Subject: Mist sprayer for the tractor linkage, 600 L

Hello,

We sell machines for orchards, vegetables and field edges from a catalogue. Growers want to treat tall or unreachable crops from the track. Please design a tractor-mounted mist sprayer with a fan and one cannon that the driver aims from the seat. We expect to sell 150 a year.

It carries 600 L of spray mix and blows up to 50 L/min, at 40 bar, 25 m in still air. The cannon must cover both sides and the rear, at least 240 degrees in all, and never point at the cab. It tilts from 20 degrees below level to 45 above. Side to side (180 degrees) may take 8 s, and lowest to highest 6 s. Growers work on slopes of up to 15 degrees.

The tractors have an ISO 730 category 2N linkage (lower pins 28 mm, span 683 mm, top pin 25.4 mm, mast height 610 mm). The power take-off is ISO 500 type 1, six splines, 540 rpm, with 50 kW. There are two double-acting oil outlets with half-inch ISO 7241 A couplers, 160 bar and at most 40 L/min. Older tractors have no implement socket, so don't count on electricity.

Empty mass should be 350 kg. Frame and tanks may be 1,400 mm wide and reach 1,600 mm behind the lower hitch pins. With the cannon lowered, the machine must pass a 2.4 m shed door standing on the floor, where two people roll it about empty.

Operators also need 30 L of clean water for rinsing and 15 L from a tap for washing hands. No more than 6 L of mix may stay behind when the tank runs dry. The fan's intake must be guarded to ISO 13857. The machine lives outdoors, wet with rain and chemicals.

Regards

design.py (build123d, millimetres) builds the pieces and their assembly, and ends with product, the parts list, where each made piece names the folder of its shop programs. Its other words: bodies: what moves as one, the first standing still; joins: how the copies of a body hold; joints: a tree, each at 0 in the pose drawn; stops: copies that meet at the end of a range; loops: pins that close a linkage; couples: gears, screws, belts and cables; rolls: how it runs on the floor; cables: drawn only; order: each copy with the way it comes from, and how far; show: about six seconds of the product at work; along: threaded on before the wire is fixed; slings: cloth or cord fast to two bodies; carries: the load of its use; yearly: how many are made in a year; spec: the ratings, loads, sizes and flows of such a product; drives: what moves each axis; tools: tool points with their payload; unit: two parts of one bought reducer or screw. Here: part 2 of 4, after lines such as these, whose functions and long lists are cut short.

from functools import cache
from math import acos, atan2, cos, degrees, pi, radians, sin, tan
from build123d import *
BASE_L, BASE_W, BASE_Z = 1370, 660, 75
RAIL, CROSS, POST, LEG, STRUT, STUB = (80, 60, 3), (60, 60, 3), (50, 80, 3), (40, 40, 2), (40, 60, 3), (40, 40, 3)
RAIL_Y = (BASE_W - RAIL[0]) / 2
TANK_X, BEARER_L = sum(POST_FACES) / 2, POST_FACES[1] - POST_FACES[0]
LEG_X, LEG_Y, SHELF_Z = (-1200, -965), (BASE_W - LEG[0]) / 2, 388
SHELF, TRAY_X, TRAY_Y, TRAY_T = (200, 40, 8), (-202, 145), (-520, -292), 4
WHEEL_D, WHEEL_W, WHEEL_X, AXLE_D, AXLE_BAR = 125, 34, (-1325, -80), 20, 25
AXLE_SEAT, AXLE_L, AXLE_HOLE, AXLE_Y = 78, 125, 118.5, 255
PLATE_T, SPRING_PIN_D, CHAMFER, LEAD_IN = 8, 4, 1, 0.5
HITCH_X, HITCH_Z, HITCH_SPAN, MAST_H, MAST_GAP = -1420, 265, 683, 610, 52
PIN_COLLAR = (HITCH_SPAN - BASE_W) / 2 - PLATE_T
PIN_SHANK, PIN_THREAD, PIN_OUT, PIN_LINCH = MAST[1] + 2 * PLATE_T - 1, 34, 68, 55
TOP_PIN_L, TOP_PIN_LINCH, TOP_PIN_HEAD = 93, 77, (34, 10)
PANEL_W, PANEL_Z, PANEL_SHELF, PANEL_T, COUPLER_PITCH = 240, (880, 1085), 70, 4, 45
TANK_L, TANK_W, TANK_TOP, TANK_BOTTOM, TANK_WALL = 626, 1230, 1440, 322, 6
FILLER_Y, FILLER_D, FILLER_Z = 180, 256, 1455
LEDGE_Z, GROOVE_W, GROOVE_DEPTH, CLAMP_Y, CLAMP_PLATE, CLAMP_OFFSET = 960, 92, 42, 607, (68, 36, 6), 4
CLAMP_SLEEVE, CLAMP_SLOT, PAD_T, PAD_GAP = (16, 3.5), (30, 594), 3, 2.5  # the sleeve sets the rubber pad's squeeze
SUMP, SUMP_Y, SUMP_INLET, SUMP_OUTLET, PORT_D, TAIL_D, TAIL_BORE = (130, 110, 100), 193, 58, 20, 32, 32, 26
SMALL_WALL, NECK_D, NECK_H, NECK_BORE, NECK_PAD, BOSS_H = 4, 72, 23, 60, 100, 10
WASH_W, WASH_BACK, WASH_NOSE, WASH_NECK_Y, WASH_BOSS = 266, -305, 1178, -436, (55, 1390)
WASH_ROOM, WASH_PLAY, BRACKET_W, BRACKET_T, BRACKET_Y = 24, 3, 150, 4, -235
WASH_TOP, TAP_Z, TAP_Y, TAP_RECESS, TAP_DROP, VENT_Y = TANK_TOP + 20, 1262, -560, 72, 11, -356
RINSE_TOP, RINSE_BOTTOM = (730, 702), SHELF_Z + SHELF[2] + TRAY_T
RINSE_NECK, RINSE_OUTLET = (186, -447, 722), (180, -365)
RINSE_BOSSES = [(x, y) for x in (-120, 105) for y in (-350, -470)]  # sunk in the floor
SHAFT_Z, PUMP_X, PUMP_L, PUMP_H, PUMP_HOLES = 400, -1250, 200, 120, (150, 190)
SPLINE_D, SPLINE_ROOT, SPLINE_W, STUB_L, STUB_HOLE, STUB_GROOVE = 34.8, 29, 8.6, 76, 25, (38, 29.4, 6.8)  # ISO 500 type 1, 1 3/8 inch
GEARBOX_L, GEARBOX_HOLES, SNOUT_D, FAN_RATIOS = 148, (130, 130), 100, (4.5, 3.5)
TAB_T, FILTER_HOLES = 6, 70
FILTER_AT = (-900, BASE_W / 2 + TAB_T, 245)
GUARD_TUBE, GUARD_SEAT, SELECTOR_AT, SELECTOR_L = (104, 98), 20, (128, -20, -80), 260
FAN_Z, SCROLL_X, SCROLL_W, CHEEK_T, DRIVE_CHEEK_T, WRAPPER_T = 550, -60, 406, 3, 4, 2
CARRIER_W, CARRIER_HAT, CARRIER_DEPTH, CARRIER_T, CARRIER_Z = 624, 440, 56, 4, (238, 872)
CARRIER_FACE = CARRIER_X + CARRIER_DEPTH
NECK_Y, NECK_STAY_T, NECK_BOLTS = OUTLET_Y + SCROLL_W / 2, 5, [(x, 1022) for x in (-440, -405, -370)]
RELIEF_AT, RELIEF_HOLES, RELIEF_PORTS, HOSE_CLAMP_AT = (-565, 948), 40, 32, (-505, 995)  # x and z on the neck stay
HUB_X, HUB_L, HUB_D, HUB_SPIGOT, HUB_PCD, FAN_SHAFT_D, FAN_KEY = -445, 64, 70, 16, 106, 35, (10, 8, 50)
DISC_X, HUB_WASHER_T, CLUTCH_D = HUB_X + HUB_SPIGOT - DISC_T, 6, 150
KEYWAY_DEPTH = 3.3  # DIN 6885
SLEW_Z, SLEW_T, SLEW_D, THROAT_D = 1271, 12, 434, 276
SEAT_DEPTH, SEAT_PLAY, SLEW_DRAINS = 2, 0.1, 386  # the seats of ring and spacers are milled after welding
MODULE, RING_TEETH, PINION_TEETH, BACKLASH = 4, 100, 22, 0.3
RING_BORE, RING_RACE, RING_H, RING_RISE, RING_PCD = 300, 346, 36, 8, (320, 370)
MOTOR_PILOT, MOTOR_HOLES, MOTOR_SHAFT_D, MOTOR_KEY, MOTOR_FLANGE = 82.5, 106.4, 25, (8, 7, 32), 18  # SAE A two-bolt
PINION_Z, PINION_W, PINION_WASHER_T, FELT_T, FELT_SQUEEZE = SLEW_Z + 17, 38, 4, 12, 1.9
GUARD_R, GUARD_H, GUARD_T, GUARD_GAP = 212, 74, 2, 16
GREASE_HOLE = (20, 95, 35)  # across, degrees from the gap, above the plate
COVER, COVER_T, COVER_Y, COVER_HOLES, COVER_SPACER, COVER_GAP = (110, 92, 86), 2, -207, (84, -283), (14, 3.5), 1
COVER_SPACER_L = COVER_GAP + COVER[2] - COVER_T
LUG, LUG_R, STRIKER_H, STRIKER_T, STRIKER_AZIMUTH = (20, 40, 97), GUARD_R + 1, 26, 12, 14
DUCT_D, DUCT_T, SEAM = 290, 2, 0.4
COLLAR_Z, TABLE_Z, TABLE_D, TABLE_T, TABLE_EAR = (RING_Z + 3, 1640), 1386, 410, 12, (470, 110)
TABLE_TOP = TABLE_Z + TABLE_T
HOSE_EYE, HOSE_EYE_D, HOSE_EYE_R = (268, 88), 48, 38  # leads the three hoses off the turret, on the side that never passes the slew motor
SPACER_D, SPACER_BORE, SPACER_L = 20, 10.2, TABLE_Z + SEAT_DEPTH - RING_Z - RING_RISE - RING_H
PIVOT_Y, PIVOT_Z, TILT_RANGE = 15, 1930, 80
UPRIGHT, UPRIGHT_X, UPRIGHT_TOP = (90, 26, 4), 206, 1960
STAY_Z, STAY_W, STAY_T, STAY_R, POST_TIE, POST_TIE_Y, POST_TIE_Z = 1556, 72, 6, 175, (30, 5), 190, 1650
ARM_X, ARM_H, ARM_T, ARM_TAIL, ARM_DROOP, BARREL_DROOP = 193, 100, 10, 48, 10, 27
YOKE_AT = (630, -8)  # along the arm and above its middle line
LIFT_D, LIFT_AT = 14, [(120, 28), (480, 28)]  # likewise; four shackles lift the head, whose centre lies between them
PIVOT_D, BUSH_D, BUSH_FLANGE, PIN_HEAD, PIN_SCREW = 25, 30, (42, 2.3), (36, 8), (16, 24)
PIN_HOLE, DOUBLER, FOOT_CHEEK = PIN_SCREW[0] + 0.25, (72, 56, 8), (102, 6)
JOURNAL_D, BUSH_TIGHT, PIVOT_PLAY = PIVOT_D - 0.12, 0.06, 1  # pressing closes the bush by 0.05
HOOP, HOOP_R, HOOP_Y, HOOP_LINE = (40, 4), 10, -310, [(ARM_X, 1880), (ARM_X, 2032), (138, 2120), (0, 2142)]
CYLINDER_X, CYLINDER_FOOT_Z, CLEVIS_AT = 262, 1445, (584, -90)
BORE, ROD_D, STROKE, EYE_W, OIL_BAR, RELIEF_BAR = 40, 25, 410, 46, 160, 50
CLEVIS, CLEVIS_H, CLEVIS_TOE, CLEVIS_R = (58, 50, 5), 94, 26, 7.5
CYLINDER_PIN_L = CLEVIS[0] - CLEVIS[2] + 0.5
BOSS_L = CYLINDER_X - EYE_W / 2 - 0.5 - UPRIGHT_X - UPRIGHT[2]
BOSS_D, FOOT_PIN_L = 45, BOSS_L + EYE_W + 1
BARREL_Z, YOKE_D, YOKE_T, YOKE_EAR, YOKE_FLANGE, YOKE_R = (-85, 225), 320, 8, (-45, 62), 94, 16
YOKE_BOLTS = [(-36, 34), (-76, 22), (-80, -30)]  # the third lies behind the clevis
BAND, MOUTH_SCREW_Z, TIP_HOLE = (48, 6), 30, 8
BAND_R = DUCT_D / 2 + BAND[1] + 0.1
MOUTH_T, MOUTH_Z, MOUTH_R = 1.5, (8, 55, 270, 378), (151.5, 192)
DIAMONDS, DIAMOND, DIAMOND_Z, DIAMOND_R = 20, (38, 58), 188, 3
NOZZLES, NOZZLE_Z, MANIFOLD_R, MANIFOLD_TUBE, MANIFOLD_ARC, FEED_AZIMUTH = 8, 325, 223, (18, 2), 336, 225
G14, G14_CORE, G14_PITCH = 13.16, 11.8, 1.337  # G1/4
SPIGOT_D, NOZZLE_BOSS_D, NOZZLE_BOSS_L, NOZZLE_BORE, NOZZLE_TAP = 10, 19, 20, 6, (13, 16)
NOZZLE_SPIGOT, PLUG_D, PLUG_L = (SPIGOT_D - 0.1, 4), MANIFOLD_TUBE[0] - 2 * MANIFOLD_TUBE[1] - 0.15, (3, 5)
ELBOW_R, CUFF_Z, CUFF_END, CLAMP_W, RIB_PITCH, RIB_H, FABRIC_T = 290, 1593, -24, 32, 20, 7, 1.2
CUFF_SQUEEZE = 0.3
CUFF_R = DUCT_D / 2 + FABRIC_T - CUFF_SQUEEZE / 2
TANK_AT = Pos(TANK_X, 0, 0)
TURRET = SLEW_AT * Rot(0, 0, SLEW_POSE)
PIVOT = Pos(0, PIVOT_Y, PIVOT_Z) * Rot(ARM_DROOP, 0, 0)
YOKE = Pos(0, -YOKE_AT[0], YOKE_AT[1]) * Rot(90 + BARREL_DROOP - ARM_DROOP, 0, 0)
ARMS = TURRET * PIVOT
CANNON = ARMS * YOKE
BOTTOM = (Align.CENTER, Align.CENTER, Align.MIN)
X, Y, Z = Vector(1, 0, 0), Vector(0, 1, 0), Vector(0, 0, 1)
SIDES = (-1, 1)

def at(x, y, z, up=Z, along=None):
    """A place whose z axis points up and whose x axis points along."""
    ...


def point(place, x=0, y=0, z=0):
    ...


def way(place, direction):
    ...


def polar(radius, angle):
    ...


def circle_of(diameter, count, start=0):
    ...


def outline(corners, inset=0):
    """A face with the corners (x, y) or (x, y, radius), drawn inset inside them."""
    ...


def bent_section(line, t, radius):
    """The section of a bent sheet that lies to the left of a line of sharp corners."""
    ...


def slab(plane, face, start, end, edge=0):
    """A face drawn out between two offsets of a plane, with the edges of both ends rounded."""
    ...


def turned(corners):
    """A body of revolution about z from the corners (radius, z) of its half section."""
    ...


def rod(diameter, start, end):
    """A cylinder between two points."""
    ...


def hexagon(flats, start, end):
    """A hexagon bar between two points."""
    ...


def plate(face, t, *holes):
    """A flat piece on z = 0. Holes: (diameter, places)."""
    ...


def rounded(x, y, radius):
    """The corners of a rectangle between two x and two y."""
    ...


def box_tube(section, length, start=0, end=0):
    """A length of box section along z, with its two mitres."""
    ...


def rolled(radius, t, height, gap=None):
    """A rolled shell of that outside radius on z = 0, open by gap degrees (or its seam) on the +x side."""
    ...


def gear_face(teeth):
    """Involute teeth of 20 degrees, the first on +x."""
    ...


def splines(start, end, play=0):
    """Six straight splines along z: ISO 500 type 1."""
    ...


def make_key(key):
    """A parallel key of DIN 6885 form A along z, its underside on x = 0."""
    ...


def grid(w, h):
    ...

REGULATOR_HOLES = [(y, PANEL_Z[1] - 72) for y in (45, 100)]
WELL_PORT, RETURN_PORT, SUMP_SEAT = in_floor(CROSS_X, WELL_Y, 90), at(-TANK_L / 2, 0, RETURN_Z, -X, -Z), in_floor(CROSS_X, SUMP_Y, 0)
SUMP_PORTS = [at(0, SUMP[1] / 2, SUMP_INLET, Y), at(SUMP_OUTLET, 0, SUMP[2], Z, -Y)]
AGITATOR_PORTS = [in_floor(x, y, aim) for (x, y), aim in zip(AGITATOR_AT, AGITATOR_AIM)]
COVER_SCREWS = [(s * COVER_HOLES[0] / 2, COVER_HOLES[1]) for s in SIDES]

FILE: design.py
def make_ring_guard():
    """The ring's teeth are greased through its hole."""
    diameter, angle, z = GREASE_HOLE
    with BuildPart() as guard:
        add(rolled(GUARD_R, GUARD_T, GUARD_H, 2 * GUARD_GAP))
        add(rod(diameter, (*polar(GUARD_R - 5, angle), z), (*polar(GUARD_R + 1, angle), z)), mode=Mode.SUBTRACT)
    return guard.part


def make_stop_lug():
    """Takes the motor's full torque through the striker, face on face."""
    with BuildPart() as lug:
        Box(*LUG, align=BOTTOM)
    return lug.part


def make_striker():
    return plate(outline([(0, -STRIKER_H, 4), (LUG[0], -STRIKER_H, 4), (LUG[0], 0), (0, 0)]), STRIKER_T)


def make_pinion_cover():
    """A roof with three walls folded down, open toward the ring."""
    (w, depth, h), t, relief = COVER, COVER_T, 2 * COVER_T + 1
    with BuildPart() as cover:
        add(slab(Plane.XZ, bent_section([(w / 2, 0), (w / 2, h), (-w / 2, h), (-w / 2, 0)], t, t), 0, depth - t - 0.5))
        add(slab(Plane.XY, outline([(-w, -depth), (w, -depth), (w, relief - depth), (-w, relief - depth)]), h - relief, h), mode=Mode.SUBTRACT)
        add(slab(Plane.YZ, bent_section([(0, h), (-depth, h), (-depth, 0)], t, t), relief - w / 2, w / 2 - relief))
        add(slab(Plane.XZ, outline([(-w / 2, 0), (w / 2, 0), (w / 2, h - relief), (-w / 2, h - relief)]), depth - t, depth))
        for x, y in COVER_SCREWS:
            add(rod(6.6, (x, y - COVER_Y, h - 5), (x, y - COVER_Y, h + 1)), mode=Mode.SUBTRACT)
    return cover.part


def make_cover_spacer():
    diameter, wall = COVER_SPACER
    return make_washer(diameter - 2 * wall, diameter, COVER_SPACER_L)


def make_pinion():
    with BuildPart() as pinion:
        extrude(gear_face(PINION_TEETH), PINION_W, dir=Z)
        bore = MOTOR_SHAFT_D / 2
        add(turned([(0, 0), (bore + CHAMFER, 0), (bore, CHAMFER), (bore, PINION_W), (0, PINION_W)]), mode=Mode.SUBTRACT)
        Box(bore + KEYWAY_DEPTH, MOTOR_KEY[0], PINION_W, align=(Align.MIN, Align.CENTER, Align.MIN), mode=Mode.SUBTRACT)
    return pinion.part


def make_pinion_washer():
    return plate(Face(Wire.make_circle(20)), PINION_WASHER_T, (9, [(0, 0)]))


def make_felt_seal():
    """Lies in the slewing ring's bore and presses on the collar all round."""
    return plate(Face(Wire.make_circle(RING_BORE / 2)), FELT_T, (DUCT_D - 2 * FELT_SQUEEZE, [(0, 0)]))


def make_table_spacer():
    return make_washer(SPACER_BORE, SPACER_D, SPACER_L)


TABLE_SCREWS = circle_of(RING_PCD[1], 8, 22.5)
TABLE_DRAINS = [(x, PIVOT_Y + y) for x, y in grid(2 * UPRIGHT_X + UPRIGHT[1] - 2, 50)]  # inside the uprights' feet


def make_turning_plate():
    """Eight seats in its underside, milled in one plane after welding, take the spacers."""
    x, y = HOSE_EYE
    with BuildSketch() as face:
        Circle(TABLE_D / 2)
        with Locations((0, PIVOT_Y)):
            RectangleRounded(*TABLE_EAR, 10)
        with Locations(Rot(0, 0, degrees(atan2(y, x)))):
            Rectangle(Vector(x, y).length, 2 * HOSE_EYE_R, align=(Align.MIN, Align.CENTER))
        with Locations(HOSE_EYE):
            Circle(HOSE_EYE_R)
    with BuildPart() as piece:
        add(plate(face.face(), TABLE_T, (DUCT_D + 0.2, [(0, 0)]), (11, TABLE_SCREWS), (9, TABLE_DRAINS), (HOSE_EYE_D, [HOSE_EYE])))
        with Locations(*TABLE_SCREWS):
            Cylinder((SPACER_D + 2 * SEAT_PLAY) / 2, SEAT_DEPTH, align=BOTTOM, mode=Mode.SUBTRACT)
    return piece.part


def make_collar():
    return rolled(DUCT_D / 2, DUCT_T, COLLAR_Z[1] - COLLAR_Z[0])


def make_upright():
    """A channel on z = 0, open to +x."""
    w, flange, t = UPRIGHT
    with BuildPart() as upright:
        add(slab(Plane.XY, bent_section([(flange, w / 2), (0, w / 2), (0, -w / 2), (flange, -w / 2)], t, t), 0, UPRIGHT_TOP - TABLE_TOP))
        for z in (PIVOT_Z, CYLINDER_FOOT_Z):
            add(rod(PIN_HOLE, (-1, 0, z - TABLE_TOP), (t + 1, 0, z - TABLE_TOP)), mode=Mode.SUBTRACT)
    return upright.part


def make_pivot_doubler():
    """Welded into the upright's channel and drilled with it."""
    w, h, t = DOUBLER
    return plate(outline(rounded((-w / 2, w / 2), (-h / 2, h / 2), 6)), t, (PIN_HOLE, [(0, 0)]))


def make_foot_cheek():
    """Boxes the upright's foot, so that the cylinder's boss is held at both ends."""
    (h, t), half = FOOT_CHEEK, UPRIGHT[0] / 2 - UPRIGHT[2] - 0.1
    return plate(outline([(-half, 0), (half, 0), (half, h), (-half, h)]), t, (BOSS_D + 0.2, [(0, CYLINDER_FOOT_Z - TABLE_TOP)]))


def make_collar_stay():
    """Runs from upright to upright round the back of the collar."""
    half = [polar(DUCT_D / 2 - 1, -30), polar(DUCT_D / 2 + 10, -30), (UPRIGHT_X, PIVOT_Y - STAY_W / 2), (UPRIGHT_X, PIVOT_Y + STAY_W / 2), polar(STAY_R - 1, 45)]
    with BuildSketch() as face:
        with Locations((0, half[-1][1])):
            Rectangle(2 * STAY_R, STAY_R, align=(Align.CENTER, Align.MIN))
        Circle(STAY_R, mode=Mode.INTERSECT)
        Polygon(*half, *[(-x, y) for x, y in half[::-1]], align=None)
        Circle(DUCT_D / 2 + 0.1, mode=Mode.SUBTRACT)
    return plate(face.face(), STAY_T)


def make_upright_tie():
    h, t = POST_TIE
    half = [(UPRIGHT_X, PIVOT_Y - 25), (UPRIGHT_X, 95), (111, POST_TIE_Y)]
    return slab(Plane.XY, bent_section(half + [(-x, y) for x, y in half[::-1]], t, 1.5 * t), 0, h)


def make_cylinder_boss():
    r, bore = BOSS_D / 2, PIVOT_D / 2
    return turned([(bore, 0), (r, 0), (r, BOSS_L - CHAMFER), (r - CHAMFER, BOSS_L), (bore + LEAD_IN, BOSS_L), (bore, BOSS_L - LEAD_IN)])


# ---------------------------------------------------------------- Tilt and cannon

def shoulder_pin(length, grip):
    """A hexagon head on z = 0; below it the journal, a plain shank through what the nut grips, and the thread."""
    r, (flats, head), (screw, thread) = JOURNAL_D / 2, PIN_HEAD, PIN_SCREW
    tip = 1 - length - grip - thread
    with BuildPart() as pin:
        add(turned([(0, tip), (screw / 2 - 1.5, tip), (screw / 2, tip + 1.5), (screw / 2, -length), (r - 0.3, -length), (r, 0.3 - length), (r, 0), (0, 0)]))
        add(hexagon(flats, (0, 0, 0), (0, 0, head)))
    return pin.part


PINS = {"Pivot pin": (UPRIGHT_X - ARM_X + PIVOT_PLAY, UPRIGHT[2] + DOUBLER[2]), "Cylinder pin": (CYLINDER_PIN_L, CLEVIS[2]), "Cylinder foot pin": (FOOT_PIN_L, UPRIGHT[2])}


def make_pivot_pin():
    return shoulder_pin(*PINS["Pivot pin"])


def make_cylinder_pin():
    return shoulder_pin(*PINS["Cylinder pin"])


def make_cylinder_foot_pin():
    return shoulder_pin(*PINS["Cylinder foot pin"])


def make_pivot_bush():
    bore, r, (flange, t) = PIVOT_D / 2, (BUSH_D + BUSH_TIGHT) / 2, BUSH_FLANGE
    return turned([(bore, t), (bore, LEAD_IN - ARM_T), (bore + LEAD_IN, -ARM_T), (r - LEAD_IN, -ARM_T), (r, LEAD_IN - ARM_T), (r, 0), (flange / 2, 0), (flange / 2, t)])


def yoke_bolts_on_arm():
    return [(-point(YOKE, 0, v, a).Y, point(YOKE, 0, v, a).Z) for a, v in YOKE_BOLTS]


def make_arm():
    half, rake = ARM_H / 2, tan(radians(BARREL_DROOP - ARM_DROOP))
    nose = lambda y: YOKE_AT[0] - 8 + (y - YOKE_AT[1]) * rake
    face = outline([(-ARM_TAIL, -half, 8), (nose(-half), -half, 6), (nose(half), half, 6), (-ARM_TAIL, half, 8)])
    return plate(face, ARM_T, (BUSH_D, [(0, 0)]), (11, yoke_bolts_on_arm()), (LIFT_D, LIFT_AT))


def hoop_line():
    """The hoop's outer face, from one foot to the other."""
    half = [(x, z - PIVOT_Z) for x, z in HOOP_LINE]
    return half + [(-x, z) for x, z in half[-2::-1]]


def make_hoop():
    w, t = HOOP
    return slab(Plane.XY, bent_section(hoop_line(), t, HOOP_R), -w / 2, w / 2)


CLEVIS_LINE = [(CLEVIS[0] / 2, -CLEVIS_TOE), (CLEVIS[0] / 2, CLEVIS_H), (-CLEVIS[0] / 2, CLEVIS_H), (-CLEVIS[0] / 2, -CLEVIS_TOE)]
CLEVIS_HOLES = {1: PIVOT_D + 0.25, -1: PIN_HOLE}


def make_clevis():
    """A fork on the pin's axis x, its bridge above."""
    w, depth, t = CLEVIS
    with BuildPart() as clevis:
        add(slab(Plane.XZ, bent_section(CLEVIS_LINE, t, CLEVIS_R), -depth / 2, depth / 2))
        for side, diameter in CLEVIS_HOLES.items():
            add(rod(diameter, (0, 0, 0), (side * w, 0, 0)), mode=Mode.SUBTRACT)
    return clevis.part


CLEVIS_STUB_L = CYLINDER_X - CLEVIS[0] / 2 - ARM_X - ARM_T


def make_clevis_stub():
    return box_tube(STUB, CLEVIS_STUB_L)


def make_yoke():
    (low, high), t, r = YOKE_EAR, YOKE_T, YOKE_D / 2
    ear = ARM_X - t - YOKE_R - 4
    with BuildPart() as yoke:
        with BuildSketch():
            Circle(r)
            Polygon((ear, low), (ear, high), polar(r - 1, 42), polar(r - 1, 138), (-ear, high), (-ear, low), polar(r - 1, -135), polar(r - 1, -45), align=None)
        extrude(amount=-t)
        add(slab(Plane.XZ, bent_section([(ARM_X, -YOKE_FLANGE), (ARM_X, 0), (-ARM_X, 0), (-ARM_X, -YOKE_FLANGE)], t, YOKE_R), -high, -low))
        fillet(yoke.edges().filter_by(Axis.X).group_by(Axis.Z)[0], 10)
        Cylinder(DUCT_D / 2 + 0.1, 4 * t, mode=Mode.SUBTRACT)
        for z, y in YOKE_BOLTS:
            add(rod(11, (-ARM_X - 1, y, z), (ARM_X + 1, y, z)), mode=Mode.SUBTRACT)
    return yoke.part


MOUTH_SCREWS = [90 * k for k in range(4)]
SEAM_AZIMUTH = -45


def screw_holes(radius, start):
    """Place and inward direction of the mouth's screws in a rolled shell that begins at start."""
    return [(Vector(*polar(radius, angle - SEAM_AZIMUTH), MOUTH_SCREW_Z - start), Vector(*polar(-1, angle - SEAM_AZIMUTH))) for angle in MOUTH_SCREWS]


def make_barrel():
    with BuildPart() as barrel:
        add(rolled(DUCT_D / 2, DUCT_T, BARREL_Z[1] - BARREL_Z[0]))
        for place, inward in screw_holes(DUCT_D / 2, BARREL_Z[0]):
            add(rod(TIP_HOLE, place - inward, place + inward * 2 * DUCT_T), mode=Mode.SUBTRACT)
    return barrel.part


def make_mouth_band():
    """Stands on the yoke and is welded to it all round, so that the arms don't bend the barrel's thin wall."""
    with BuildPart() as band:
        add(rolled(BAND_R, BAND[1], BAND[0]))
        for place, inward in screw_holes(BAND_R, 0):
            add(rod(6, place - inward, place + inward * 2 * BAND[1]), mode=Mode.SUBTRACT)
    return band.part


NOZZLE_ANGLES = [360 * (k + 0.5) / NOZZLES for k in range(NOZZLES)]
MOUTH_LINE = [(MOUTH_R[0], MOUTH_Z[0]), (MOUTH_R[0], MOUTH_Z[1]), (MOUTH_R[1], MOUTH_Z[2]), (MOUTH_R[1], MOUTH_Z[3])]
MOUTH_BLEND = 60


def diamond():
    w, h = DIAMOND
    return outline([(w / 2, 0, DIAMOND_R + 0.2), (0, h / 2, DIAMOND_R + 0.2), (-w / 2, 0, DIAMOND_R + 0.2), (0, -h / 2, DIAMOND_R + 0.2)])


def mouth_holes():
    """Diameter, angle and z of the drilled holes."""
    return [(14, angle, NOZZLE_Z) for angle in NOZZLE_ANGLES] + [(7, angle, MOUTH_SCREW_Z) for angle in MOUTH_SCREWS]


def make_mouth():
    (a, b, c, d), t = MOUTH_LINE, MOUTH_T
    slip = t * tan(atan2(c[0] - b[0], c[1] - b[1]) / 2)
    with BuildPart() as mouth:
        add(turned([a, (a[0] + t, a[1]), (b[0] + t, b[1] - slip, MOUTH_BLEND - t), (c[0] + t, c[1] - slip, MOUTH_BLEND + t), (d[0] + t, d[1]), d, (*c, MOUTH_BLEND), (*b, MOUTH_BLEND)]))
        for k in range(DIAMONDS):
            outward = Vector(*polar(1, 360 * k / DIAMONDS))
            add(slab(Plane((0, 0, DIAMOND_Z), Z.cross(outward), outward), diamond(), MOUTH_R[0], MOUTH_R[1]), mode=Mode.SUBTRACT)
        for diameter, angle, z in mouth_holes():
            add(rod(diameter, (*polar(100, angle), z), (*polar(MANIFOLD_R, angle), z)), mode=Mode.SUBTRACT)
    return mouth.part


MANIFOLD_START = -90 + (360 - MANIFOLD_ARC) / 2


def manifold_holes():
    """Place on the tube's skin and inward direction of each hole."""
    r = MANIFOLD_TUBE[0] / 2
    return [(Vector(*polar(MANIFOLD_R - r, a)), Vector(*polar(1, a))) for a in NOZZLE_ANGLES] + [(Vector(*polar(MANIFOLD_R, FEED_AZIMUTH), -r), Z)]


def make_manifold():
    d, wall = MANIFOLD_TUBE
    with BuildPart() as ring:
        with BuildSketch(Plane.XZ.rotated((0, 0, MANIFOLD_START))):
            with Locations((MANIFOLD_R, 0)):
                Circle(d / 2)
                Circle(d / 2 - wall, mode=Mode.SUBTRACT)
        revolve(axis=Axis.Z, revolution_arc=MANIFOLD_ARC)
        for place, inward in manifold_holes():
            add(rod(SPIGOT_D, place - inward, place + inward * (d / 2)), mode=Mode.SUBTRACT)
    return ring.part


def make_nozzle_boss():
    """Tapped G1/4 at z = 0; its spigot enters the manifold."""
    r, (spigot, spigot_l), (thread_l, drilled) = NOZZLE_BOSS_D / 2, NOZZLE_SPIGOT, NOZZLE_TAP
    end, bore, core = NOZZLE_BOSS_L + spigot_l, NOZZLE_BORE / 2, G14_CORE / 2
    return turned([(G14 / 2, 0), (r, 0), (r, NOZZLE_BOSS_L), (spigot / 2, NOZZLE_BOSS_L), (spigot / 2, end), (bore, end), (bore, drilled), (core, drilled), (core, thread_l), (G14 / 2, thread_l)])


def make_manifold_plug():
    r, spigot, (head, length) = MANIFOLD_TUBE[0] / 2, PLUG_D / 2, PLUG_L
    return turned([(0, -head), (r - CHAMFER, -head), (r, CHAMFER - head), (r, 0), (spigot, 0), (spigot, length - LEAD_IN), (spigot - LEAD_IN, length), (0, length)])


# ---------------------------------------------------------------- Bought pieces

HEX = {8: (13, 5.3), 10: (16, 6.4), 12: (18, 7.5)}  # ISO 4017: flats, head
LOCK_NUT = {8: (13, 6.8, 9.2), 10: (16, 8.4, 11.4), 12: (18, 10.8, 14.4), 16: (24, 14.8, 19.6), 24: (36, 21.5, 28.7)}  # ISO 7040: flats, hexagon, overall


@cache
def make_bolt(d, length):
    flats, head = HEX[d]
    with BuildPart() as bolt:
        add(turned([(0, -length), (d / 2 - 0.6, -length), (d / 2, 0.6 - length), (d / 2, 0), (0, 0)]))
        add(hexagon(flats, (0, 0, 0), (0, 0, head)))
    return bolt.part


@cache
def make_cap_screw(d, length):
    head, key = {6: (10, 5), 8: (13, 6), 10: (16, 8)}[d]  # ISO 4762
    with BuildPart() as screw:
        add(turned([(0, -length), (d / 2 - 0.6, -length), (d / 2, 0.6 - length), (d / 2, 0), (head / 2, 0), (head / 2, 0.9 * d), (0.45 * head, d), (0, d)]))
        add(hexagon(key, (0, 0, 0.45 * d), (0, 0, d)), mode=Mode.SUBTRACT)
    return screw.part


def make_button_screw():
    with BuildPart() as screw:  # ISO 7380 M6 x 8
        add(turned([(0, -8), (2.4, -8), (3, -7.4), (3, 0), (5.25, 0), (5.25, 0.5), (4.4, 1.8), (2.3, 3.3), (0, 3.3)]))
        add(hexagon(3.9, (0, 0, 1.2), (0, 0, 3.3)), mode=Mode.SUBTRACT)
    return screw.part


@cache
def make_lock_nut(d):
    flats, h, overall = LOCK_NUT[d]
    with BuildPart() as nut:
        add(hexagon(flats, (0, 0, 0), (0, 0, h)))
        add(turned([(0, h), (0.47 * flats, h), (0.4 * flats, overall), (0, overall)]))
        Cylinder(d / 2, overall, align=BOTTOM, mode=Mode.SUBTRACT)
    return nut.part


def make_weld_nut():
    with BuildPart() as nut:  # DIN 929 M8
        add(hexagon(14, (0, 0, 0), (0, 0, 6.5)))
        Cylinder(4, 6.5, align=BOTTOM, mode=Mode.SUBTRACT)
    return nut.part


def make_washer(bore, outside, t):
    return turned([(bore / 2, 0), (outside / 2, 0), (outside / 2, t), (bore / 2, t)])


def make_wheel():
    r, w, bore = WHEEL_D / 2, WHEEL_W, AXLE_D / 2 + 0.2
    with BuildPart() as wheel:
        add(turned([(bore, 0), (19, 0), (19, 6), (r - 10, 6), (r - 10, 1), (r, 1, 4), (r, w - 1, 4), (r - 10, w - 1), (r - 10, w - 6), (19, w - 6), (19, w), (bore, w)]))
        with Locations((0, 0, w / 2)), PolarLocations((r + 9) / 2, 6):
            Box(r - 25, 3, w - 9)
    return wheel.part


def make_spring_pin():
    with BuildPart() as pin:  # ISO 8752 4 x 32
        add(turned([(1.2, -16), (1.7, -16), (2, -15.3), (2, 15.3), (1.7, 16), (1.2, 16)]))
        Box(3, 0.6, 32, align=(Align.MIN, Align.CENTER, Align.CENTER), mode=Mode.SUBTRACT)
    return pin.part


def make_linch_clip():
    with BuildPart() as ring:
        with Locations(Pos(0, 0, 7) * Rot(-12, 0, 0)):
            Torus(21, 1.2)
    return ring.part


def make_linch_pin():
    with BuildPart() as pin:
        add(rod(11, (0, -26, 0), (0, 15, 0)))
        add(rod(16, (0, 14.2, 0), (0, 28, 0)))
        add(make_linch_clip(), mode=Mode.SUBTRACT)
    return pin.part


def make_lid_ring():
    return turned([(120, -12), (FILLER_D / 2 - 1, -12), (FILLER_D / 2 - 1, 0), (153, 0), (153, 5), (134, 5), (134, 14), (125, 14), (125, -6), (120, -6)])


def make_lid():
    return turned([(0, 50), (50, 50, 30), (76, 36), (80, 27), (150, 20), (155, 14), (125, 14), (125, -3), (108, -3), (108, 19), (76, 23), (72, 34), (48, 46), (0, 46)])


def make_basket():
    return turned([(0, -220), (95, -220), (118, -6), (124, -6), (124, -3), (116, -3), (93, -218), (0, -218)])  # its mesh is drawn as a wall


def make_tank_neck():
    r, spigot = NECK_D / 2, NECK_BORE / 2 - 0.2
    return turned([(spigot - 3, -4), (spigot, -4), (spigot, 0), (r + 4, 0), (r + 4, 3), (r, 3), (r, NECK_H), (spigot - 3, NECK_H)])


def make_tank_cap():
    r = NECK_D / 2
    with BuildPart() as cap:
        add(turned([(0, 0), (r, 0), (r, -19), (r + 5, -19), (r + 5, 5, 2), (0, 5)]))
        with Locations((0, 0, -8)), PolarLocations(r + 5, 18):
            Box(3, 5, 22)
    return cap.part


def make_breather():
    return turned([(1.5, -3), (3.8, -3), (3.8, 0), (9, 0), (9, 10), (15, 10), (15, 18, 3), (1.5, 18)])


TAP_L = 58


def make_tap():
    """A straight cock with a thumb lever; it ends in the mouth of its recess, so that the jet falls clear of the tanks."""
    with BuildPart() as tap:
        add(turned([(4, -3), (5.8, -3), (5.8, 0), (17, 0), (17, 4), (11, 4), (11, TAP_L - 12), (7, TAP_L - 8), (7, TAP_L), (4, TAP_L)]))
        add(rod(9, (0, 8, TAP_L - 24), (0, 22, TAP_L - 24)))
        add(rod(7, (0, 21, TAP_L - 32), (0, 21, TAP_L - 2)))
    return tap.part


def make_weld_boss():
    return turned([(0, 0), (18, 0), (18, 3), (13, BOSS_H), (4, BOSS_H), (4, 1), (0, 1)])


ELBOW_H, ELBOW_L, PORT_SPIGOT_R = 64, 48, PORT_D / 2 - 0.2


def make_outlet_elbow():
    with BuildPart() as elbow:
        add(turned([(0, -4), (PORT_SPIGOT_R, -4), (PORT_SPIGOT_R, 0), (27, 0), (27, 5), (20, 5), (20, 88, 6), (0, 88)]))
        add(rod(TAIL_D, (0, 0, ELBOW_H), (ELBOW_L, 0, ELBOW_H)))
        add(rod(TAIL_BORE + 1, (0, 0, -4), (0, 0, ELBOW_H + 15)), mode=Mode.SUBTRACT)
        add(rod(TAIL_BORE, (0, 0, ELBOW_H), (ELBOW_L, 0, ELBOW_H)), mode=Mode.SUBTRACT)
    return elbow.part


def make_hose_spigot():
    r, bore = TAIL_D / 2, TAIL_BORE / 2
    return turned([(bore, 50), (r, 50), (r, 22), (22, 22), (22, 5), (27, 5), (27, 0), (PORT_SPIGOT_R, 0), (PORT_SPIGOT_R, -4), (bore, -4)])


def make_agitator():
    """Its jet blows along +x through a short venturi, just above the tank's floor."""
    spigot, back, z = NECK_BORE / 2 - 0.2, -19, -24
    with BuildPart() as agitator:
        add(turned([(0, -4), (spigot, -4), (spigot, 0), (42, 0), (42, 5), (26, 5), (26, 16), (9, 16), (9, 50), (0, 50)]))
        add(rod(14, (back, 0, 0), (back, 0, z - 8)))
        add(rod(8, (10, 0, 0), (10, 0, z)))
        add(rod(22, (-4, 0, z), (24, 0, z)))
        add(turned([(0, 0), (9, 0), (5, 8), (8, 28), (0, 28)]).moved(at(-4, 0, z, X)), mode=Mode.SUBTRACT)
        for start, end in (((0, 0, 50), (0, 0, 2)), ((2, 0, 6), (back - 2, 0, 6)), ((back, 0, 8), (back, 0, z - 4))):
            add(rod(6, start, end), mode=Mode.SUBTRACT)
        add(rod(2.5, (back, 0, z), (back + 8, 0, z)), mode=Mode.SUBTRACT)
    return agitator.part


def make_worm_clip():
    """With the end of the hose under its band."""
    with BuildPart() as clip:
        add(make_washer(TAIL_D, 41, 11))
        add(rod(10, (-14, 23, 5.5), (14, 23, 5.5)))
    return clip.part


def make_guard_clip():
    with BuildPart() as clip:
        add(make_washer(GUARD_TUBE[0], GUARD_TUBE[0] + 1.4, 12))
        add(rod(10, (-14, -GUARD_TUBE[0] / 2 - 5.5, 6), (14, -GUARD_TUBE[0] / 2 - 5.5, 6)))
    return clip.part


FILTER_INLETS, FILTER_OUTLET = [(side * 70, -60, 30) for side in SIDES], (125, 14, 75)


def make_suction_filter():
    """Filter with a selector valve for the sump and the rinse tank, and a drain cock in its bowl."""
    with BuildPart() as unit:
        with Locations((0, 0, 8)):
            Box(100, 34, 16)
        add(rod(40, (0, 0, 10), (0, 0, 60)))
        add(rod(96, (0, 42, 75), (0, -10, 75)))
        add(rod(80, (0, -10, 75), (0, -105, 75)))
        add(rod(52, (-95, 14, 75), (95, 14, 75)))
        add(rod(TAIL_D, (95, 14, 75), FILTER_OUTLET))
        for x, y, z in FILTER_INLETS:
            add(rod(30, (x, 14, 75), (x, y, 75)))
            add(rod(TAIL_D, (x, y, 92), (x, y, z)))
        for side in SIDES:
            add(rod(8, (side * FILTER_HOLES / 2, 0, 0), (side * FILTER_HOLES / 2, 0, 14)), mode=Mode.SUBTRACT)
        add(rod(24, (0, -105, 75), (0, -128, 75)))
        add(rod(14, (-70, 14, 90), (-70, 14, 140)))
        add(rod(12, (-70, 22, 133), (-70, -75, 133)))
    return unit.part


REGULATOR_INLET, REGULATOR_BYPASS = (70, 22, 30), (-24, -60, 30)
# The end and the direction of each tap: for the wide well's agitator, the narrow well's, and the cannon
REGULATOR_TAPS = [((85, -22, 30), X), ((36, -75, 30), -Y), ((14, -75, 30), -Y)]


def make_regulator():
    """Pressure regulator with a plain inlet, relief knob, dump lever, bypass, three taps and a gauge."""
    with BuildPart() as unit:
        with Locations((0, 0, 24)):
            Box(90, 70, 48)
        add(rod(34, (20, 0, 48), (20, 0, 90)))
        add(rod(46, (20, 0, 90), (20, 0, 114)))
        add(rod(12, (-40, 10, 30), (-80, 10, 30)))
        add(rod(63, (-100, 4, 18), (-100, 4, 46)))
        add(rod(9, (-22, 10, 46), (-22, -30, 130)))
        add(rod(16, REGULATOR_INLET, Vector(REGULATOR_INLET) - X * 30))
        add(rod(TAIL_D, REGULATOR_BYPASS, Vector(REGULATOR_BYPASS) + Y * 30))
        for end, out in REGULATOR_TAPS:
            ball = Vector(end) - out * 24
            add(rod(14, end, ball - out * 20))
            add(rod(9, ball, ball + Z * 22))
            add(rod(7, ball + Z * 18 - out * 6, ball + Z * 18 + out * 40))
        for side in SIDES:
            x = side * (REGULATOR_HOLES[1][0] - REGULATOR_HOLES[0][0]) / 2
            add(rod(8, (x, 0, 0), (x, 0, 16)), mode=Mode.SUBTRACT)
    return unit.part


RELIEF_L, RELIEF_W, RELIEF_T, RELIEF_TAP, ORIFICE_D = 110, 60, 30, 12, 1.3
RELIEF_INLETS = [at(RELIEF_W / 2, side * RELIEF_PORTS / 2, RELIEF_T / 2, X) for side in SIDES]


def make_relief_valve():
    """Both lines of the tilt cylinder pass through it along x, from the tractor's G3/8 ports to crimped hose ends."""
    with BuildPart() as valve:
        Box(RELIEF_W, RELIEF_W, RELIEF_T, align=BOTTOM)
        for side, inlet in zip(SIDES, RELIEF_INLETS):
            add(rod(18, (-RELIEF_L / 2, side * RELIEF_PORTS / 2, RELIEF_T / 2), inlet.position))
            add(rod(G38, inlet.position, point(inlet, z=-RELIEF_TAP)), mode=Mode.SUBTRACT)
            add(hexagon(22, (side * 14, 0, RELIEF_T), (side * 14, 0, RELIEF_T + 28)))
            add(rod(8, (side * RELIEF_HOLES / 2, 0, 0), (side * RELIEF_HOLES / 2, 0, 14)), mode=Mode.SUBTRACT)
    return valve.part


def make_restrictor():
    """A hose end with a floating orifice disc: it meters the oil that comes from the tractor, and lifts to let it return freely.."""
    with BuildPart() as restrictor:
        add(rod(G38, (0, 0, -10), (0, 0, 0)))
        add(hexagon(22, (0, 0, 0), (0, 0, 8)))
        add(rod(18, (0, 0, 8), (0, 0, (RELIEF_L - RELIEF_W) / 2)))
    return restrictor.part


HOSE_CLAMP_EYE = (0, 22, 11)


def make_hose_clamp():
    """A P-clip for the spray hose, which lies along x."""
    eye = Vector(HOSE_CLAMP_EYE)
    with BuildPart() as clamp:
        with Locations((0, 6, 1)):
            Box(18, 32, 2)
        add(rod(21.6, eye - X * 9, eye + X * 9))
        add(rod(17, eye - X * 9, eye + X * 9), mode=Mode.SUBTRACT)
        Cylinder(4.2, 2, align=BOTTOM, mode=Mode.SUBTRACT)
    return clamp.part


def make_grommet():
    r = HOSE_EYE_D / 2
    return turned([(r - 4, -3, 2), (r + 5, -3), (r + 5, 0), (r, 0), (r, TABLE_T), (r + 5, TABLE_T), (r + 5, TABLE_T + 3), (r - 4, TABLE_T + 3, 2)])


def make_coupler():
    with BuildPart() as coupler:  # ISO 7241 A, half inch
        add(turned([(0, -26), (8, -26), (10.25, -22), (10.25, -14), (8.5, -13), (8.5, -9), (10.25, -8), (10.25, 0), (0, 0)]))
        add(hexagon(27, (0, 0, 0), (0, 0, 16)))
        add(rod(18, (0, 0, 16), (0, 0, 44)))
    return coupler.part


GUARD_SCREWS = circle_of(124, 4, 45)

def make_pump():
    """Along z, y up."""
    half = PUMP_L / 2
    with BuildPart() as pump:
        add(rod(150, (0, 0, -half), (0, 0, half)))
        for angle in (45, 135, 225, 315):
            out = Vector(*polar(1, angle))
            add(rod(84, out * 40, out * 92))
            add(rod(104, out * 92, out * 112))
            add(rod(34, out * 104 - Z * 66, out * 104 + Z * 66))
        for side in SIDES:
            with Locations((0, 0, side * 66)):
                Torus(98, 13)
            with Locations((0, 6 - PUMP_H, side * PUMP_HOLES[0] / 2)):
                Box(PUMP_HOLES[1] + 34, 12, 34)
            with Locations((0, -92, side * (half - 12))):
                Box(90, 48, 16)
        add(rod(30, (0, 60, -66), (0, 130, -66)))
        add(turned([(0, 0), (50, 0, 28), (50, 62, 28), (0, 62)]).moved(at(0, 126, -66, Y)))
        add(rod(24, (40, 55, -70), (85, 135, -125)))
        add(rod(50, (85, 120, -125), (85, 210, -125)))  # the oil reservoir stands ahead of the tank, open to the sky
        add(rod(TAIL_D, (70, -98, 0), (160, -98, 0)))
        add(rod(16, (-96, 18, -66), (-135, 70, -125)))
        add(rod(45.2, (0, 0, -half), (0, 0, half)), mode=Mode.SUBTRACT)
        add(rod(90, (0, 0, -30.2), (0, 0, 30.2)), mode=Mode.SUBTRACT)
        for z, x in grid(*PUMP_HOLES):
            add(rod(13.5, (x, -PUMP_H, z), (x, 12 - PUMP_H, z)), mode=Mode.SUBTRACT)
        for side in SIDES:
            for x, y in GUARD_SCREWS:
                add(rod(8, (x, y, side * half), (x, y, side * (half - 18))), mode=Mode.SUBTRACT)
    return pump.part


def pto_stub():
    """ISO 500 type 1 along z, with its groove for a push pin and its cross hole."""
    place, root, radius = STUB_GROOVE
    with BuildPart() as stub:
        add(splines(0, STUB_L))
        with Locations((0, 0, STUB_L - place)):
            Torus(root / 2 + radius, radius, mode=Mode.SUBTRACT)
        add(rod(8.3, (0, -20, STUB_L - STUB_HOLE), (0, 20, STUB_L - STUB_HOLE)), mode=Mode.SUBTRACT)
    return stub.part


def make_crankshaft():
    half = PUMP_L / 2
    with BuildPart() as shaft:
        add(rod(45, (0, 0, -half), (0, 0, half)))
        add(rod(72, (5, 0, -30), (5, 0, 30)))
        for side in SIDES:
            add(pto_stub().moved(at(0, 0, side * half, Z * side)))
    return shaft.part


def make_pto_guard():
    with BuildPart() as guard:
        add(turned([(36, 0), (78, 0), (98, 115), (95, 115), (75.5, 3), (36, 3)]))
        for x, y in GUARD_SCREWS:
            add(rod(9, (x, y, 0), (x, y, 3)), mode=Mode.SUBTRACT)
    return guard.part


GEARBOX_X = CARRIER_FACE - CARRIER_T
CARDAN_X = PUMP_X + PUMP_L / 2 + 4
CARDAN_L = GEARBOX_X - GEARBOX_L - 4 - CARDAN_X
CARDAN_BOLT = STUB_L - STUB_HOLE - 4


def make_cardan_shaft():
    """Bolted to the pump's stub."""
    with BuildPart() as shaft:
        add(rod(45, (0, 0, 130), (0, 0, CARDAN_L - 130)))
        for end, inward in ((0, 1), (CARDAN_L, -1)):
            z = lambda distance: end + inward * distance
            add(hexagon(50, (0, 0, end), (0, 0, z(84))) & rod(56, (0, 0, end), (0, 0, z(84))))
            with Locations((0, 0, z(102))):
                Box(76, 38, 44)
            with Locations((0, 0, z(126))):
                Box(38, 76, 44)
            add(rod(30.2, (-40, 0, z(106)), (40, 0, z(106))))
            add(rod(30.2, (0, -40, z(122)), (0, 40, z(122))))
            add(splines(*sorted((end, z(STUB_L + 2))), play=0.05), mode=Mode.SUBTRACT)
        add(rod(8.3, (0, -40, CARDAN_BOLT), (0, 40, CARDAN_BOLT)), mode=Mode.SUBTRACT)
    return shaft.part


def make_shaft_guard():
    """One of two halves that shut the cardan shaft in."""
    (outside, bore), length = GUARD_TUBE, CARDAN_L + 6
    with BuildPart() as guard:
        add(turned([(bore / 2, 0), (73, 0), (73, 3), (outside / 2, 3), (outside / 2, length), (bore / 2, length)]))
        for x, y in GUARD_SCREWS:
            add(rod(9, (x, y, 0), (x, y, 3)), mode=Mode.SUBTRACT)
        split(bisect_by=Plane.ZX.offset(0.25))
    return guard.part


GEAR_CENTRES = FAN_Z - SHAFT_Z
GEAR_Z = (-104, -62)
SNOUT_L = HUB_X - 8 - GEARBOX_X


def gearbox_face(inset):
    with BuildSketch() as face:
        Circle(100 - inset)
        with Locations((0, -GEAR_CENTRES)):
            Circle(136 - inset)
        Polygon((97 - inset, 23), (inset - 97, 23), (inset - 132, 32 - GEAR_CENTRES), (132 - inset, 32 - GEAR_CENTRES), align=None)
    return face.face()


def make_gearbox():
    """Its flange on z = 0, the output on the z axis, the input below."""
    with BuildPart() as case:
        add(slab(Plane.XY, gearbox_face(0), -GEARBOX_L, 0))
        add(rod(SNOUT_D, (0, 0, 0), (0, 0, SNOUT_L)))
        add(rod(30, Vector(SELECTOR_AT) - X * 38, SELECTOR_AT))
        add(rod(12, Vector(SELECTOR_AT) - X * 20, SELECTOR_AT), mode=Mode.SUBTRACT)
        with Locations((0, -GEAR_CENTRES, -GEARBOX_L - GUARD_SEAT)):
            add(make_washer(84, GUARD_TUBE[1], GUARD_SEAT))
        add(hexagon(24, (0, 95, -70), (0, 116, -70)))
        add(slab(Plane.XY, gearbox_face(8), 18 - GEARBOX_L, -26), mode=Mode.SUBTRACT)
        add(rod(45.2, (0, 0, 6 - GEARBOX_L), (0, 0, SNOUT_L)), mode=Mode.SUBTRACT)
        add(rod(45.2, (0, -GEAR_CENTRES, -GEARBOX_L), (0, -GEAR_CENTRES, -6)), mode=Mode.SUBTRACT)
        for x, y in grid(*GEARBOX_HOLES):
            add(rod(12, (x, y, 0), (x, y, -23)), mode=Mode.SUBTRACT)
    return case.part


def make_selector_rod():
    """Pushed and pulled for the fan's two speeds."""
    return turned([(0, -16), (6, -16), (6, 0), (7, 0), (7, SELECTOR_L - 32), (16, SELECTOR_L - 32, 8), (16, SELECTOR_L, 12), (0, SELECTOR_L)])


def make_gearbox_input():
    with BuildPart() as shaft:
        add(rod(45, (0, 0, -GEARBOX_L), (0, 0, -6.2)))
        for z, ratio in zip(GEAR_Z, FAN_RATIOS):
            r = GEAR_CENTRES * ratio / (ratio + 1) - 0.3
            add(turned([(0, z - 5), (r - 14, z - 5), (r - 14, z - 14), (r, z - 14), (r, z + 14), (r - 14, z + 14), (r - 14, z + 5), (0, z + 5)]))
        add(rod(64, (0, 0, 18.2 - GEARBOX_L), (0, 0, -26.2)))
        add(pto_stub().moved(at(0, 0, -GEARBOX_L, -Z)))
    return shaft.part


FAN_SHOULDER = HUB_X - GEARBOX_X
FAN_SHAFT_END = FAN_SHOULDER + HUB_L - 2


def make_gearbox_output():
    with BuildPart() as shaft:
        add(rod(45, (0, 0, 6.2 - GEARBOX_L), (0, 0, FAN_SHOULDER)))
        for z, ratio in zip(GEAR_Z, FAN_RATIOS):
            add(rod(2 * GEAR_CENTRES / (ratio + 1), (0, 0, z - 15), (0, 0, z + 15)))
        add(rod(76, (0, 0, -44), (0, 0, -26.2)))
        add(rod(FAN_SHAFT_D - 0.02, (0, 0, FAN_SHOULDER), (0, 0, FAN_SHAFT_END)))
        with Locations((FAN_SHAFT_D / 2 - 5, 0, FAN_SHOULDER + HUB_L / 2)):
            add(make_key(FAN_KEY), mode=Mode.SUBTRACT)
        add(rod(12, (0, 0, FAN_SHAFT_END), (0, 0, FAN_SHAFT_END - 28)), mode=Mode.SUBTRACT)
    return shaft.part


CLUTCH_CAVITY = (HUB_SPIGOT + 18, HUB_L - 6)


def make_clutch_rotor():
    """The keyed hub with its shoes, which are drawn as a ring and engaged."""
    bore, shoes, (back, front) = FAN_SHAFT_D / 2, CLUTCH_D / 2 - 6, CLUTCH_CAVITY
    with BuildPart() as rotor:
        add(turned([(bore, CHAMFER), (bore + CHAMFER, 0), (25, 0), (25, back + 1), (shoes, back + 1), (shoes, front - 1), (30, front - 1), (30, HUB_L), (bore, HUB_L)]))
        Box(bore + KEYWAY_DEPTH, FAN_KEY[0], HUB_L, align=(Align.MIN, Align.CENTER, Align.MIN), mode=Mode.SUBTRACT)
    return rotor.part


def make_clutch_drum():
    """Runs on the rotor's hub and carries the impeller."""
    r, spigot, (back, front) = CLUTCH_D / 2, HUB_D / 2 - 0.02, CLUTCH_CAVITY
    with BuildPart() as drum:
        add(turned([(25.05, 2), (spigot - CHAMFER, 2), (spigot, 2 + CHAMFER), (spigot, HUB_SPIGOT), (r, HUB_SPIGOT), (r, front + 3, 3), (31, front + 3), (31, front), (r - 6, front), (r - 6, back), (25.05, back)]))
        for x, y in circle_of(HUB_PCD, 6):
            add(rod(10, (x, y, HUB_SPIGOT), (x, y, HUB_SPIGOT + 15)), mode=Mode.SUBTRACT)
    return drum.part


def make_slewing_inner():
    r, race = RING_BORE / 2, RING_RACE / 2
    with BuildPart() as ring:
        add(turned([(r, 0), (race, 0), (race, 18), (race + 4, 22), (race, 26), (race, RING_H), (r, RING_H)]))
        for x, y in circle_of(RING_PCD[0], 8, 22.5):
            add(rod(9, (x, y, 0), (x, y, RING_H)), mode=Mode.SUBTRACT)
            add(rod(14, (x, y, RING_H - 11), (x, y, RING_H)), mode=Mode.SUBTRACT)
    return ring.part


def make_slewing_outer():
    race, top = RING_RACE / 2 + 0.1, RING_RISE + RING_H
    with BuildPart() as ring:
        extrude(Plane.XY.offset(RING_RISE + 3) * gear_face(RING_TEETH), 30, dir=Z)
        add(rod(MODULE * (RING_TEETH - 2.5) - 1, (0, 0, RING_RISE), (0, 0, top)))
        add(turned([(0, 0), (race, 0), (race, 18), (race + 4, 22), (race, 26), (race, top), (0, top)]), mode=Mode.SUBTRACT)
        add(rod(7, (*polar(RING_PCD[1] / 2, -45), top - 2), (*polar(RING_PCD[1] / 2 + 10, -45), top + 20)))  # grease nipple
        for x, y in TABLE_SCREWS:
            add(rod(10, (x, y, top), (x, y, top - 28)), mode=Mode.SUBTRACT)
    return ring.part


MOTOR_PORTS = [(-18, -40), (18, -60)]
MOTOR_PORT_Y = -48
G38, G38_PITCH = 16.66, 1.337  # G3/8
G12, G12_PITCH = 20.96, 1.814  # G1/2


def make_slew_motor():
    with BuildPart() as motor:
        with BuildSketch():
            Circle(47)
            Polygon((-MOTOR_HOLES / 2 - 7, 11), (-MOTOR_HOLES / 2 - 7, -11), (-24, -40), (24, -40), (MOTOR_HOLES / 2 + 7, -11), (MOTOR_HOLES / 2 + 7, 11), (24, 40), (-24, 40), align=None)
            with GridLocations(MOTOR_HOLES, 1, 2, 1):
                Circle(13.1)
                Circle(6.75, mode=Mode.SUBTRACT)
        extrude(amount=-MOTOR_FLANGE)
        add(turned([(0, 6), (MOTOR_PILOT / 2, 6), (MOTOR_PILOT / 2, 0), (38, 0), (38, -96), (43, -96), (43, -122), (42, -123), (42, -142, 5), (0, -142)]))
        with Locations((0, MOTOR_PORT_Y + 15, -52)):
            Box(68, 30, 56)
        add(turned([(0, 6), (15.1, 6), (15.1, -20), (20, -20), (20, -70), (0, -70)]), mode=Mode.SUBTRACT)
        for x, z in MOTOR_PORTS:
            add(rod(G12, (x, MOTOR_PORT_Y, z), (x, MOTOR_PORT_Y + 16, z)), mode=Mode.SUBTRACT)
    return motor.part


MOTOR_SHAFT_END = PINION_Z - SLEW_Z + PINION_W - 1


def make_motor_shaft():
    r, seat = MOTOR_SHAFT_D / 2 - 0.01, PINION_Z - SLEW_Z
    with BuildPart() as shaft:
        add(turned([(4, MOTOR_SHAFT_END), (r, MOTOR_SHAFT_END), (r, seat), (15, seat), (15, -20.1), (19.9, -20.1), (19.9, -69.9), (0, -69.9), (0, MOTOR_SHAFT_END - 20), (4, MOTOR_SHAFT_END - 20)]))
        with Locations((MOTOR_SHAFT_D / 2 - 4, 0, seat + PINION_W / 2)):
            add(make_key(MOTOR_KEY), mode=Mode.SUBTRACT)
    return shaft.part


FITTING_H, FITTING_L = 22, 92


def make_hose_fitting(screw, reach):
    """A banjo on a hollow bolt with a needle throttle in its head; the hose's crimped ferrule lies along +x."""
    head = FITTING_H + 7
    with BuildPart() as fitting:
        add(rod(screw, (0, 0, -reach), (0, 0, 0)))
        add(rod(screw + 7, (0, 0, 0), (0, 0, FITTING_H)))
        add(hexagon(22, (0, 0, FITTING_H), (0, 0, head)))
        add(hexagon(10, (0, 0, head), (0, 0, head + 4)))
        add(rod(6, (0, 0, head), (0, 0, head + 10)))
        add(rod(11, (0, 0, FITTING_H / 2), (FITTING_L - 32, 0, FITTING_H / 2)))
        add(rod(18, (FITTING_L - 34, 0, FITTING_H / 2), (FITTING_L, 0, FITTING_H / 2)))
    return fitting.part


CYLINDER_FOOT = point(TURRET, CYLINDER_X, PIVOT_Y, CYLINDER_FOOT_Z)
CYLINDER_HEAD = point(ARMS, CYLINDER_X, -CLEVIS_AT[0], CLEVIS_AT[1])
CYLINDER_L = (CYLINDER_HEAD - CYLINDER_FOOT).length
PISTON_Z, PISTON_L, CYLINDER_PORTS, PORT_Y = 84, 40, (110, 520), 42


def cylinder_eye(z):
    return rod(PIVOT_D + 20, (-EYE_W / 2, 0, z), (EYE_W / 2, 0, z)) - rod(PIVOT_D + 0.05, (-EYE_W, 0, z), (EYE_W, 0, z))


def make_cylinder_barrel():
    r, gland = BORE / 2, PISTON_Z + PISTON_L + STROKE
    with BuildPart() as barrel:
        add(turned([(0, 16), (13, 16), (r + 5, 32), (r + 5, gland), (r + 7, gland), (r + 7, gland + 50), (ROD_D / 2 + 0.05, gland + 50), (ROD_D / 2 + 0.05, gland), (r, gland), (r, PISTON_Z), (0, PISTON_Z)]))
        add(cylinder_eye(0))
        with Locations((0, r + 2, CYLINDER_PORTS[0])):
            Box(34, PORT_Y - r - 2, 60, align=(Align.CENTER, Align.MIN, Align.CENTER))
        add(rod(26, (0, r + 2, CYLINDER_PORTS[1]), (0, PORT_Y, CYLINDER_PORTS[1])))
        for z in CYLINDER_PORTS:
            add(rod(G38, (0, PORT_Y, z), (0, PORT_Y - 13, z)), mode=Mode.SUBTRACT)
    return barrel.part


def make_cylinder_rod():
    with BuildPart() as piston:
        add(rod(BORE - 0.1, (0, 0, PISTON_Z), (0, 0, PISTON_Z + PISTON_L)))
        add(rod(ROD_D, (0, 0, PISTON_Z), (0, 0, CYLINDER_L - 14)))
        add(cylinder_eye(CYLINDER_L))
    return piston.part


def make_air_duct():
    """Coated fabric on a wire helix, with plain cuffs, in the turret's frame."""
    barrel, turn = PIVOT * YOKE, 90 + BARREL_DROOP
    end, back = point(barrel, 0, 0, CUFF_END), way(barrel, -Z)
    run = (-ELBOW_R * (1 - cos(radians(turn))) - end.Y) / back.Y
    foot = (end + back * run).Z - ELBOW_R * sin(radians(turn))
    arc = radians(turn) * ELBOW_R

    def section(s, radius):
        """The circle at s along the duct from the foot of its bend."""
        swing = min(max(s, 0), arc) / ELBOW_R
        place = Pos(0, ELBOW_R * (cos(swing) - 1), foot + ELBOW_R * sin(swing)) * Rot(degrees(swing), 0, 0)
        return Wire.make_circle(radius).moved(place * Pos(0, 0, s - swing * ELBOW_R))

    # The helix is drawn as rings
    folds = [(RIB_PITCH * (k + part), rise) for k in range(int((arc + run - 1.6 * CLAMP_W) / RIB_PITCH)) for part, rise in ((0, 0), (0.4, RIB_H), (0.6, RIB_H))]
    rows = [(CUFF_Z - foot, 0), *folds, (folds[-1][0] + 0.4 * RIB_PITCH, 0), (arc + run, 0)]
    with BuildPart() as duct:
        add(Solid.make_loft([section(s, CUFF_R + rise) for s, rise in rows], ruled=True))
        add(Solid.make_loft([section(s, CUFF_R - FABRIC_T + rise) for s, rise in rows], ruled=True), mode=Mode.SUBTRACT)
    return duct.part


def make_band_clamp():
    r = CUFF_R
    with BuildPart() as clamp:
        add(make_washer(2 * r - CUFF_SQUEEZE, 2 * r + 3, CLAMP_W))
        for side in SIDES:
            add(rod(16, (r + 7.5, side * 22, 2), (r + 7.5, side * 22, CLAMP_W - 2)))
        add(rod(8, (r + 9, -44, CLAMP_W / 2), (r + 9, 34, CLAMP_W / 2)))
        add(hexagon(13, (r + 9, 30, CLAMP_W / 2), (r + 9, 38, CLAMP_W / 2)))
    return clamp.part


NOZZLE_REACH = 60


def make_nozzle():
    """Its G1/4 stem points to -z and its jet to +y; the shut-off is at the back."""
    z = NOZZLE_REACH
    with BuildPart() as nozzle:
        add(rod(G14, (0, 0, -11), (0, 0, 0)))
        add(hexagon(19, (0, 0, 0), (0, 0, 10)))
        add(rod(15, (0, 0, 10), (0, 0, z)))
        add(hexagon(22, (0, 0, 22), (0, 0, 36)))
        add(rod(26, (-12, 0, z), (12, 0, z)))
        add(rod(19, (0, -22, z), (0, 26, z)))
        add(hexagon(22, (0, 22, z), (0, 38, z)))
        add(turned([(0, 0), (8.5, 0), (8.5, 16), (5, 22), (0, 22)]).moved(at(0, 38, z, Y)))
        add(hexagon(17, (0, -32, z), (0, -22, z)))
        add(rod(6, (-15, -36, z), (15, -36, z)))
        add(rod(8, (0, -38, z), (0, -30, z)))
        add(rod(5, (0, 0, -11), (0, 0, z + 3)), mode=Mode.SUBTRACT)
        add(rod(4, (0, 0, z), (0, 54, z)), mode=Mode.SUBTRACT)
        add(rod(1.5, (0, 50, z), (0, 60, z)), mode=Mode.SUBTRACT)
    return nozzle.part


def make_hose_tail():
    with BuildPart() as tail:
        add(rod(G14, (0, 0, -10), (0, 0, 0)))
        add(hexagon(19, (0, 0, 0), (0, 0, 8)))
        add(rod(20, (0, 0, 8), (0, 0, 36)))
        add(rod(7, (0, 0, -10), (0, 0, 36)), mode=Mode.SUBTRACT)
    return tail.part


# ---------------------------------------------------------------- Places

def on_fan(x, y=0, z=0, up=X):
    """A place on the blower, y and z from the fan's axis."""
    return at(x, y, FAN_Z + z, up)


def radial(angle, radius, z, inward=False):
    """A place on the cannon whose z axis is a radius and whose y axis points along the barrel."""
    up = Vector(*polar(-1 if inward else 1, angle))
    return CANNON * at(*polar(radius, angle), z, up, Z.cross(up))


WHEELS = [at(x, s * AXLE_Y, WHEEL_D / 2, Y * s, -X * s) for x in WHEEL_X for s in SIDES]
LOWER_PINS = [at(HITCH_X, s * (BASE_W / 2 + PLATE_T), HITCH_Z, Y * s, -X * s) for s in SIDES]
TOP_PIN = at(HITCH_X, -MAST_GAP / 2 - PLATE_T, HITCH_Z + MAST_H, Y, -X)
LINCH_PINS = [*(place * Pos(0, 0, PIN_COLLAR + PIN_LINCH) for place in LOWER_PINS), TOP_PIN * Pos(0, 0, TOP_PIN_LINCH)]
PANEL = at(-BASE_L, -RAIL_Y, 0, Z, -Y)
REGULATOR = PANEL * at(sum(x for x, _ in REGULATOR_HOLES) / 2, -PANEL_T, REGULATOR_HOLES[0][1], -Y)
FILTER = at(*FILTER_AT, Y, -X)
PUMP = at(PUMP_X, 0, SHAFT_Z, X)
CARDAN = at(CARDAN_X, 0, SHAFT_Z, X)
LID = TANK_AT * Pos(0, FILLER_Y, FILLER_Z)
ELBOWS = [TANK_AT * place for place in (WELL_PORT, SUMP_SEAT * SUMP_PORTS[1], RETURN_PORT)]
AGITATORS, SUMP_SPIGOT = [TANK_AT * place for place in AGITATOR_PORTS], TANK_AT * SUMP_SEAT * SUMP_PORTS[0]
RINSE_SPIGOT = TANK_AT * at(*RINSE_OUTLET, RINSE_BOTTOM, -Z, -X)
# Where the hose clips sit
HOSE_TAILS = [("Rinse spigot-1", RINSE_SPIGOT * Pos(0, 0, 27)), ("Sump spigot-1", SUMP_SPIGOT * Pos(0, 0, 27)),
              *[(f"Tank elbow-{k}", place * at(ELBOW_L - 15, 0, ELBOW_H, X, Z)) for k, place in enumerate(ELBOWS, 1)],
              *[("Suction filter-1", FILTER * at(x, y, z + 14, -Z)) for x, y, z in FILTER_INLETS], ("Suction filter-1", FILTER * Pos(FILTER_OUTLET) * at(-15, 0, 0, X)),
              ("Pump-1", PUMP * at(145, -98, 0, X)), ("Regulator-1", REGULATOR * Pos(REGULATOR_BYPASS) * at(0, 14, 0, -Y))]
GUARD_BOLTS = [PUMP * at(x, y, s * (PUMP_L / 2 + 3), Z * s) for s in SIDES for x, y in GUARD_SCREWS]
SHELVES = [at(x, LEG[0] / 2 - LEG_Y, SHELF_Z, Z, -Y) for x in LEG_X]
TRAY_BOLTS = [TANK_AT * at(x, y, RINSE_BOTTOM - TRAY_T, -Z) for x, y in RINSE_BOSSES]
# Two on the back of the hand-wash tank, two on top of the main tank
WASH_BOSSES = [*(TANK_AT * at(s * WASH_BOSS[0], WASH_BACK, WASH_BOSS[1], Y) for s in SIDES), *(TANK_AT * Pos(s * WASH_BOSS[0], BRACKET_Y, TANK_TOP) for s in SIDES)]
NECKS = [TANK_AT * Pos(0, WASH_NECK_Y, WASH_TOP), TANK_AT * Pos(*RINSE_NECK)]
CLAMPS = [at(TANK_X, s * CLAMP_Y, LEDGE_Z + PAD_GAP, Z, X * s) for s in SIDES]
NECK_STAY = at(0, NECK_Y + NECK_STAY_T, 0, -Y)
RELIEF, HOSE_CLAMP = (NECK_STAY * at(*place, 0, -Z, -X) for place in (RELIEF_AT, HOSE_CLAMP_AT))
SELECTOR = on_fan(GEARBOX_X) * at(*SELECTOR_AT, X)
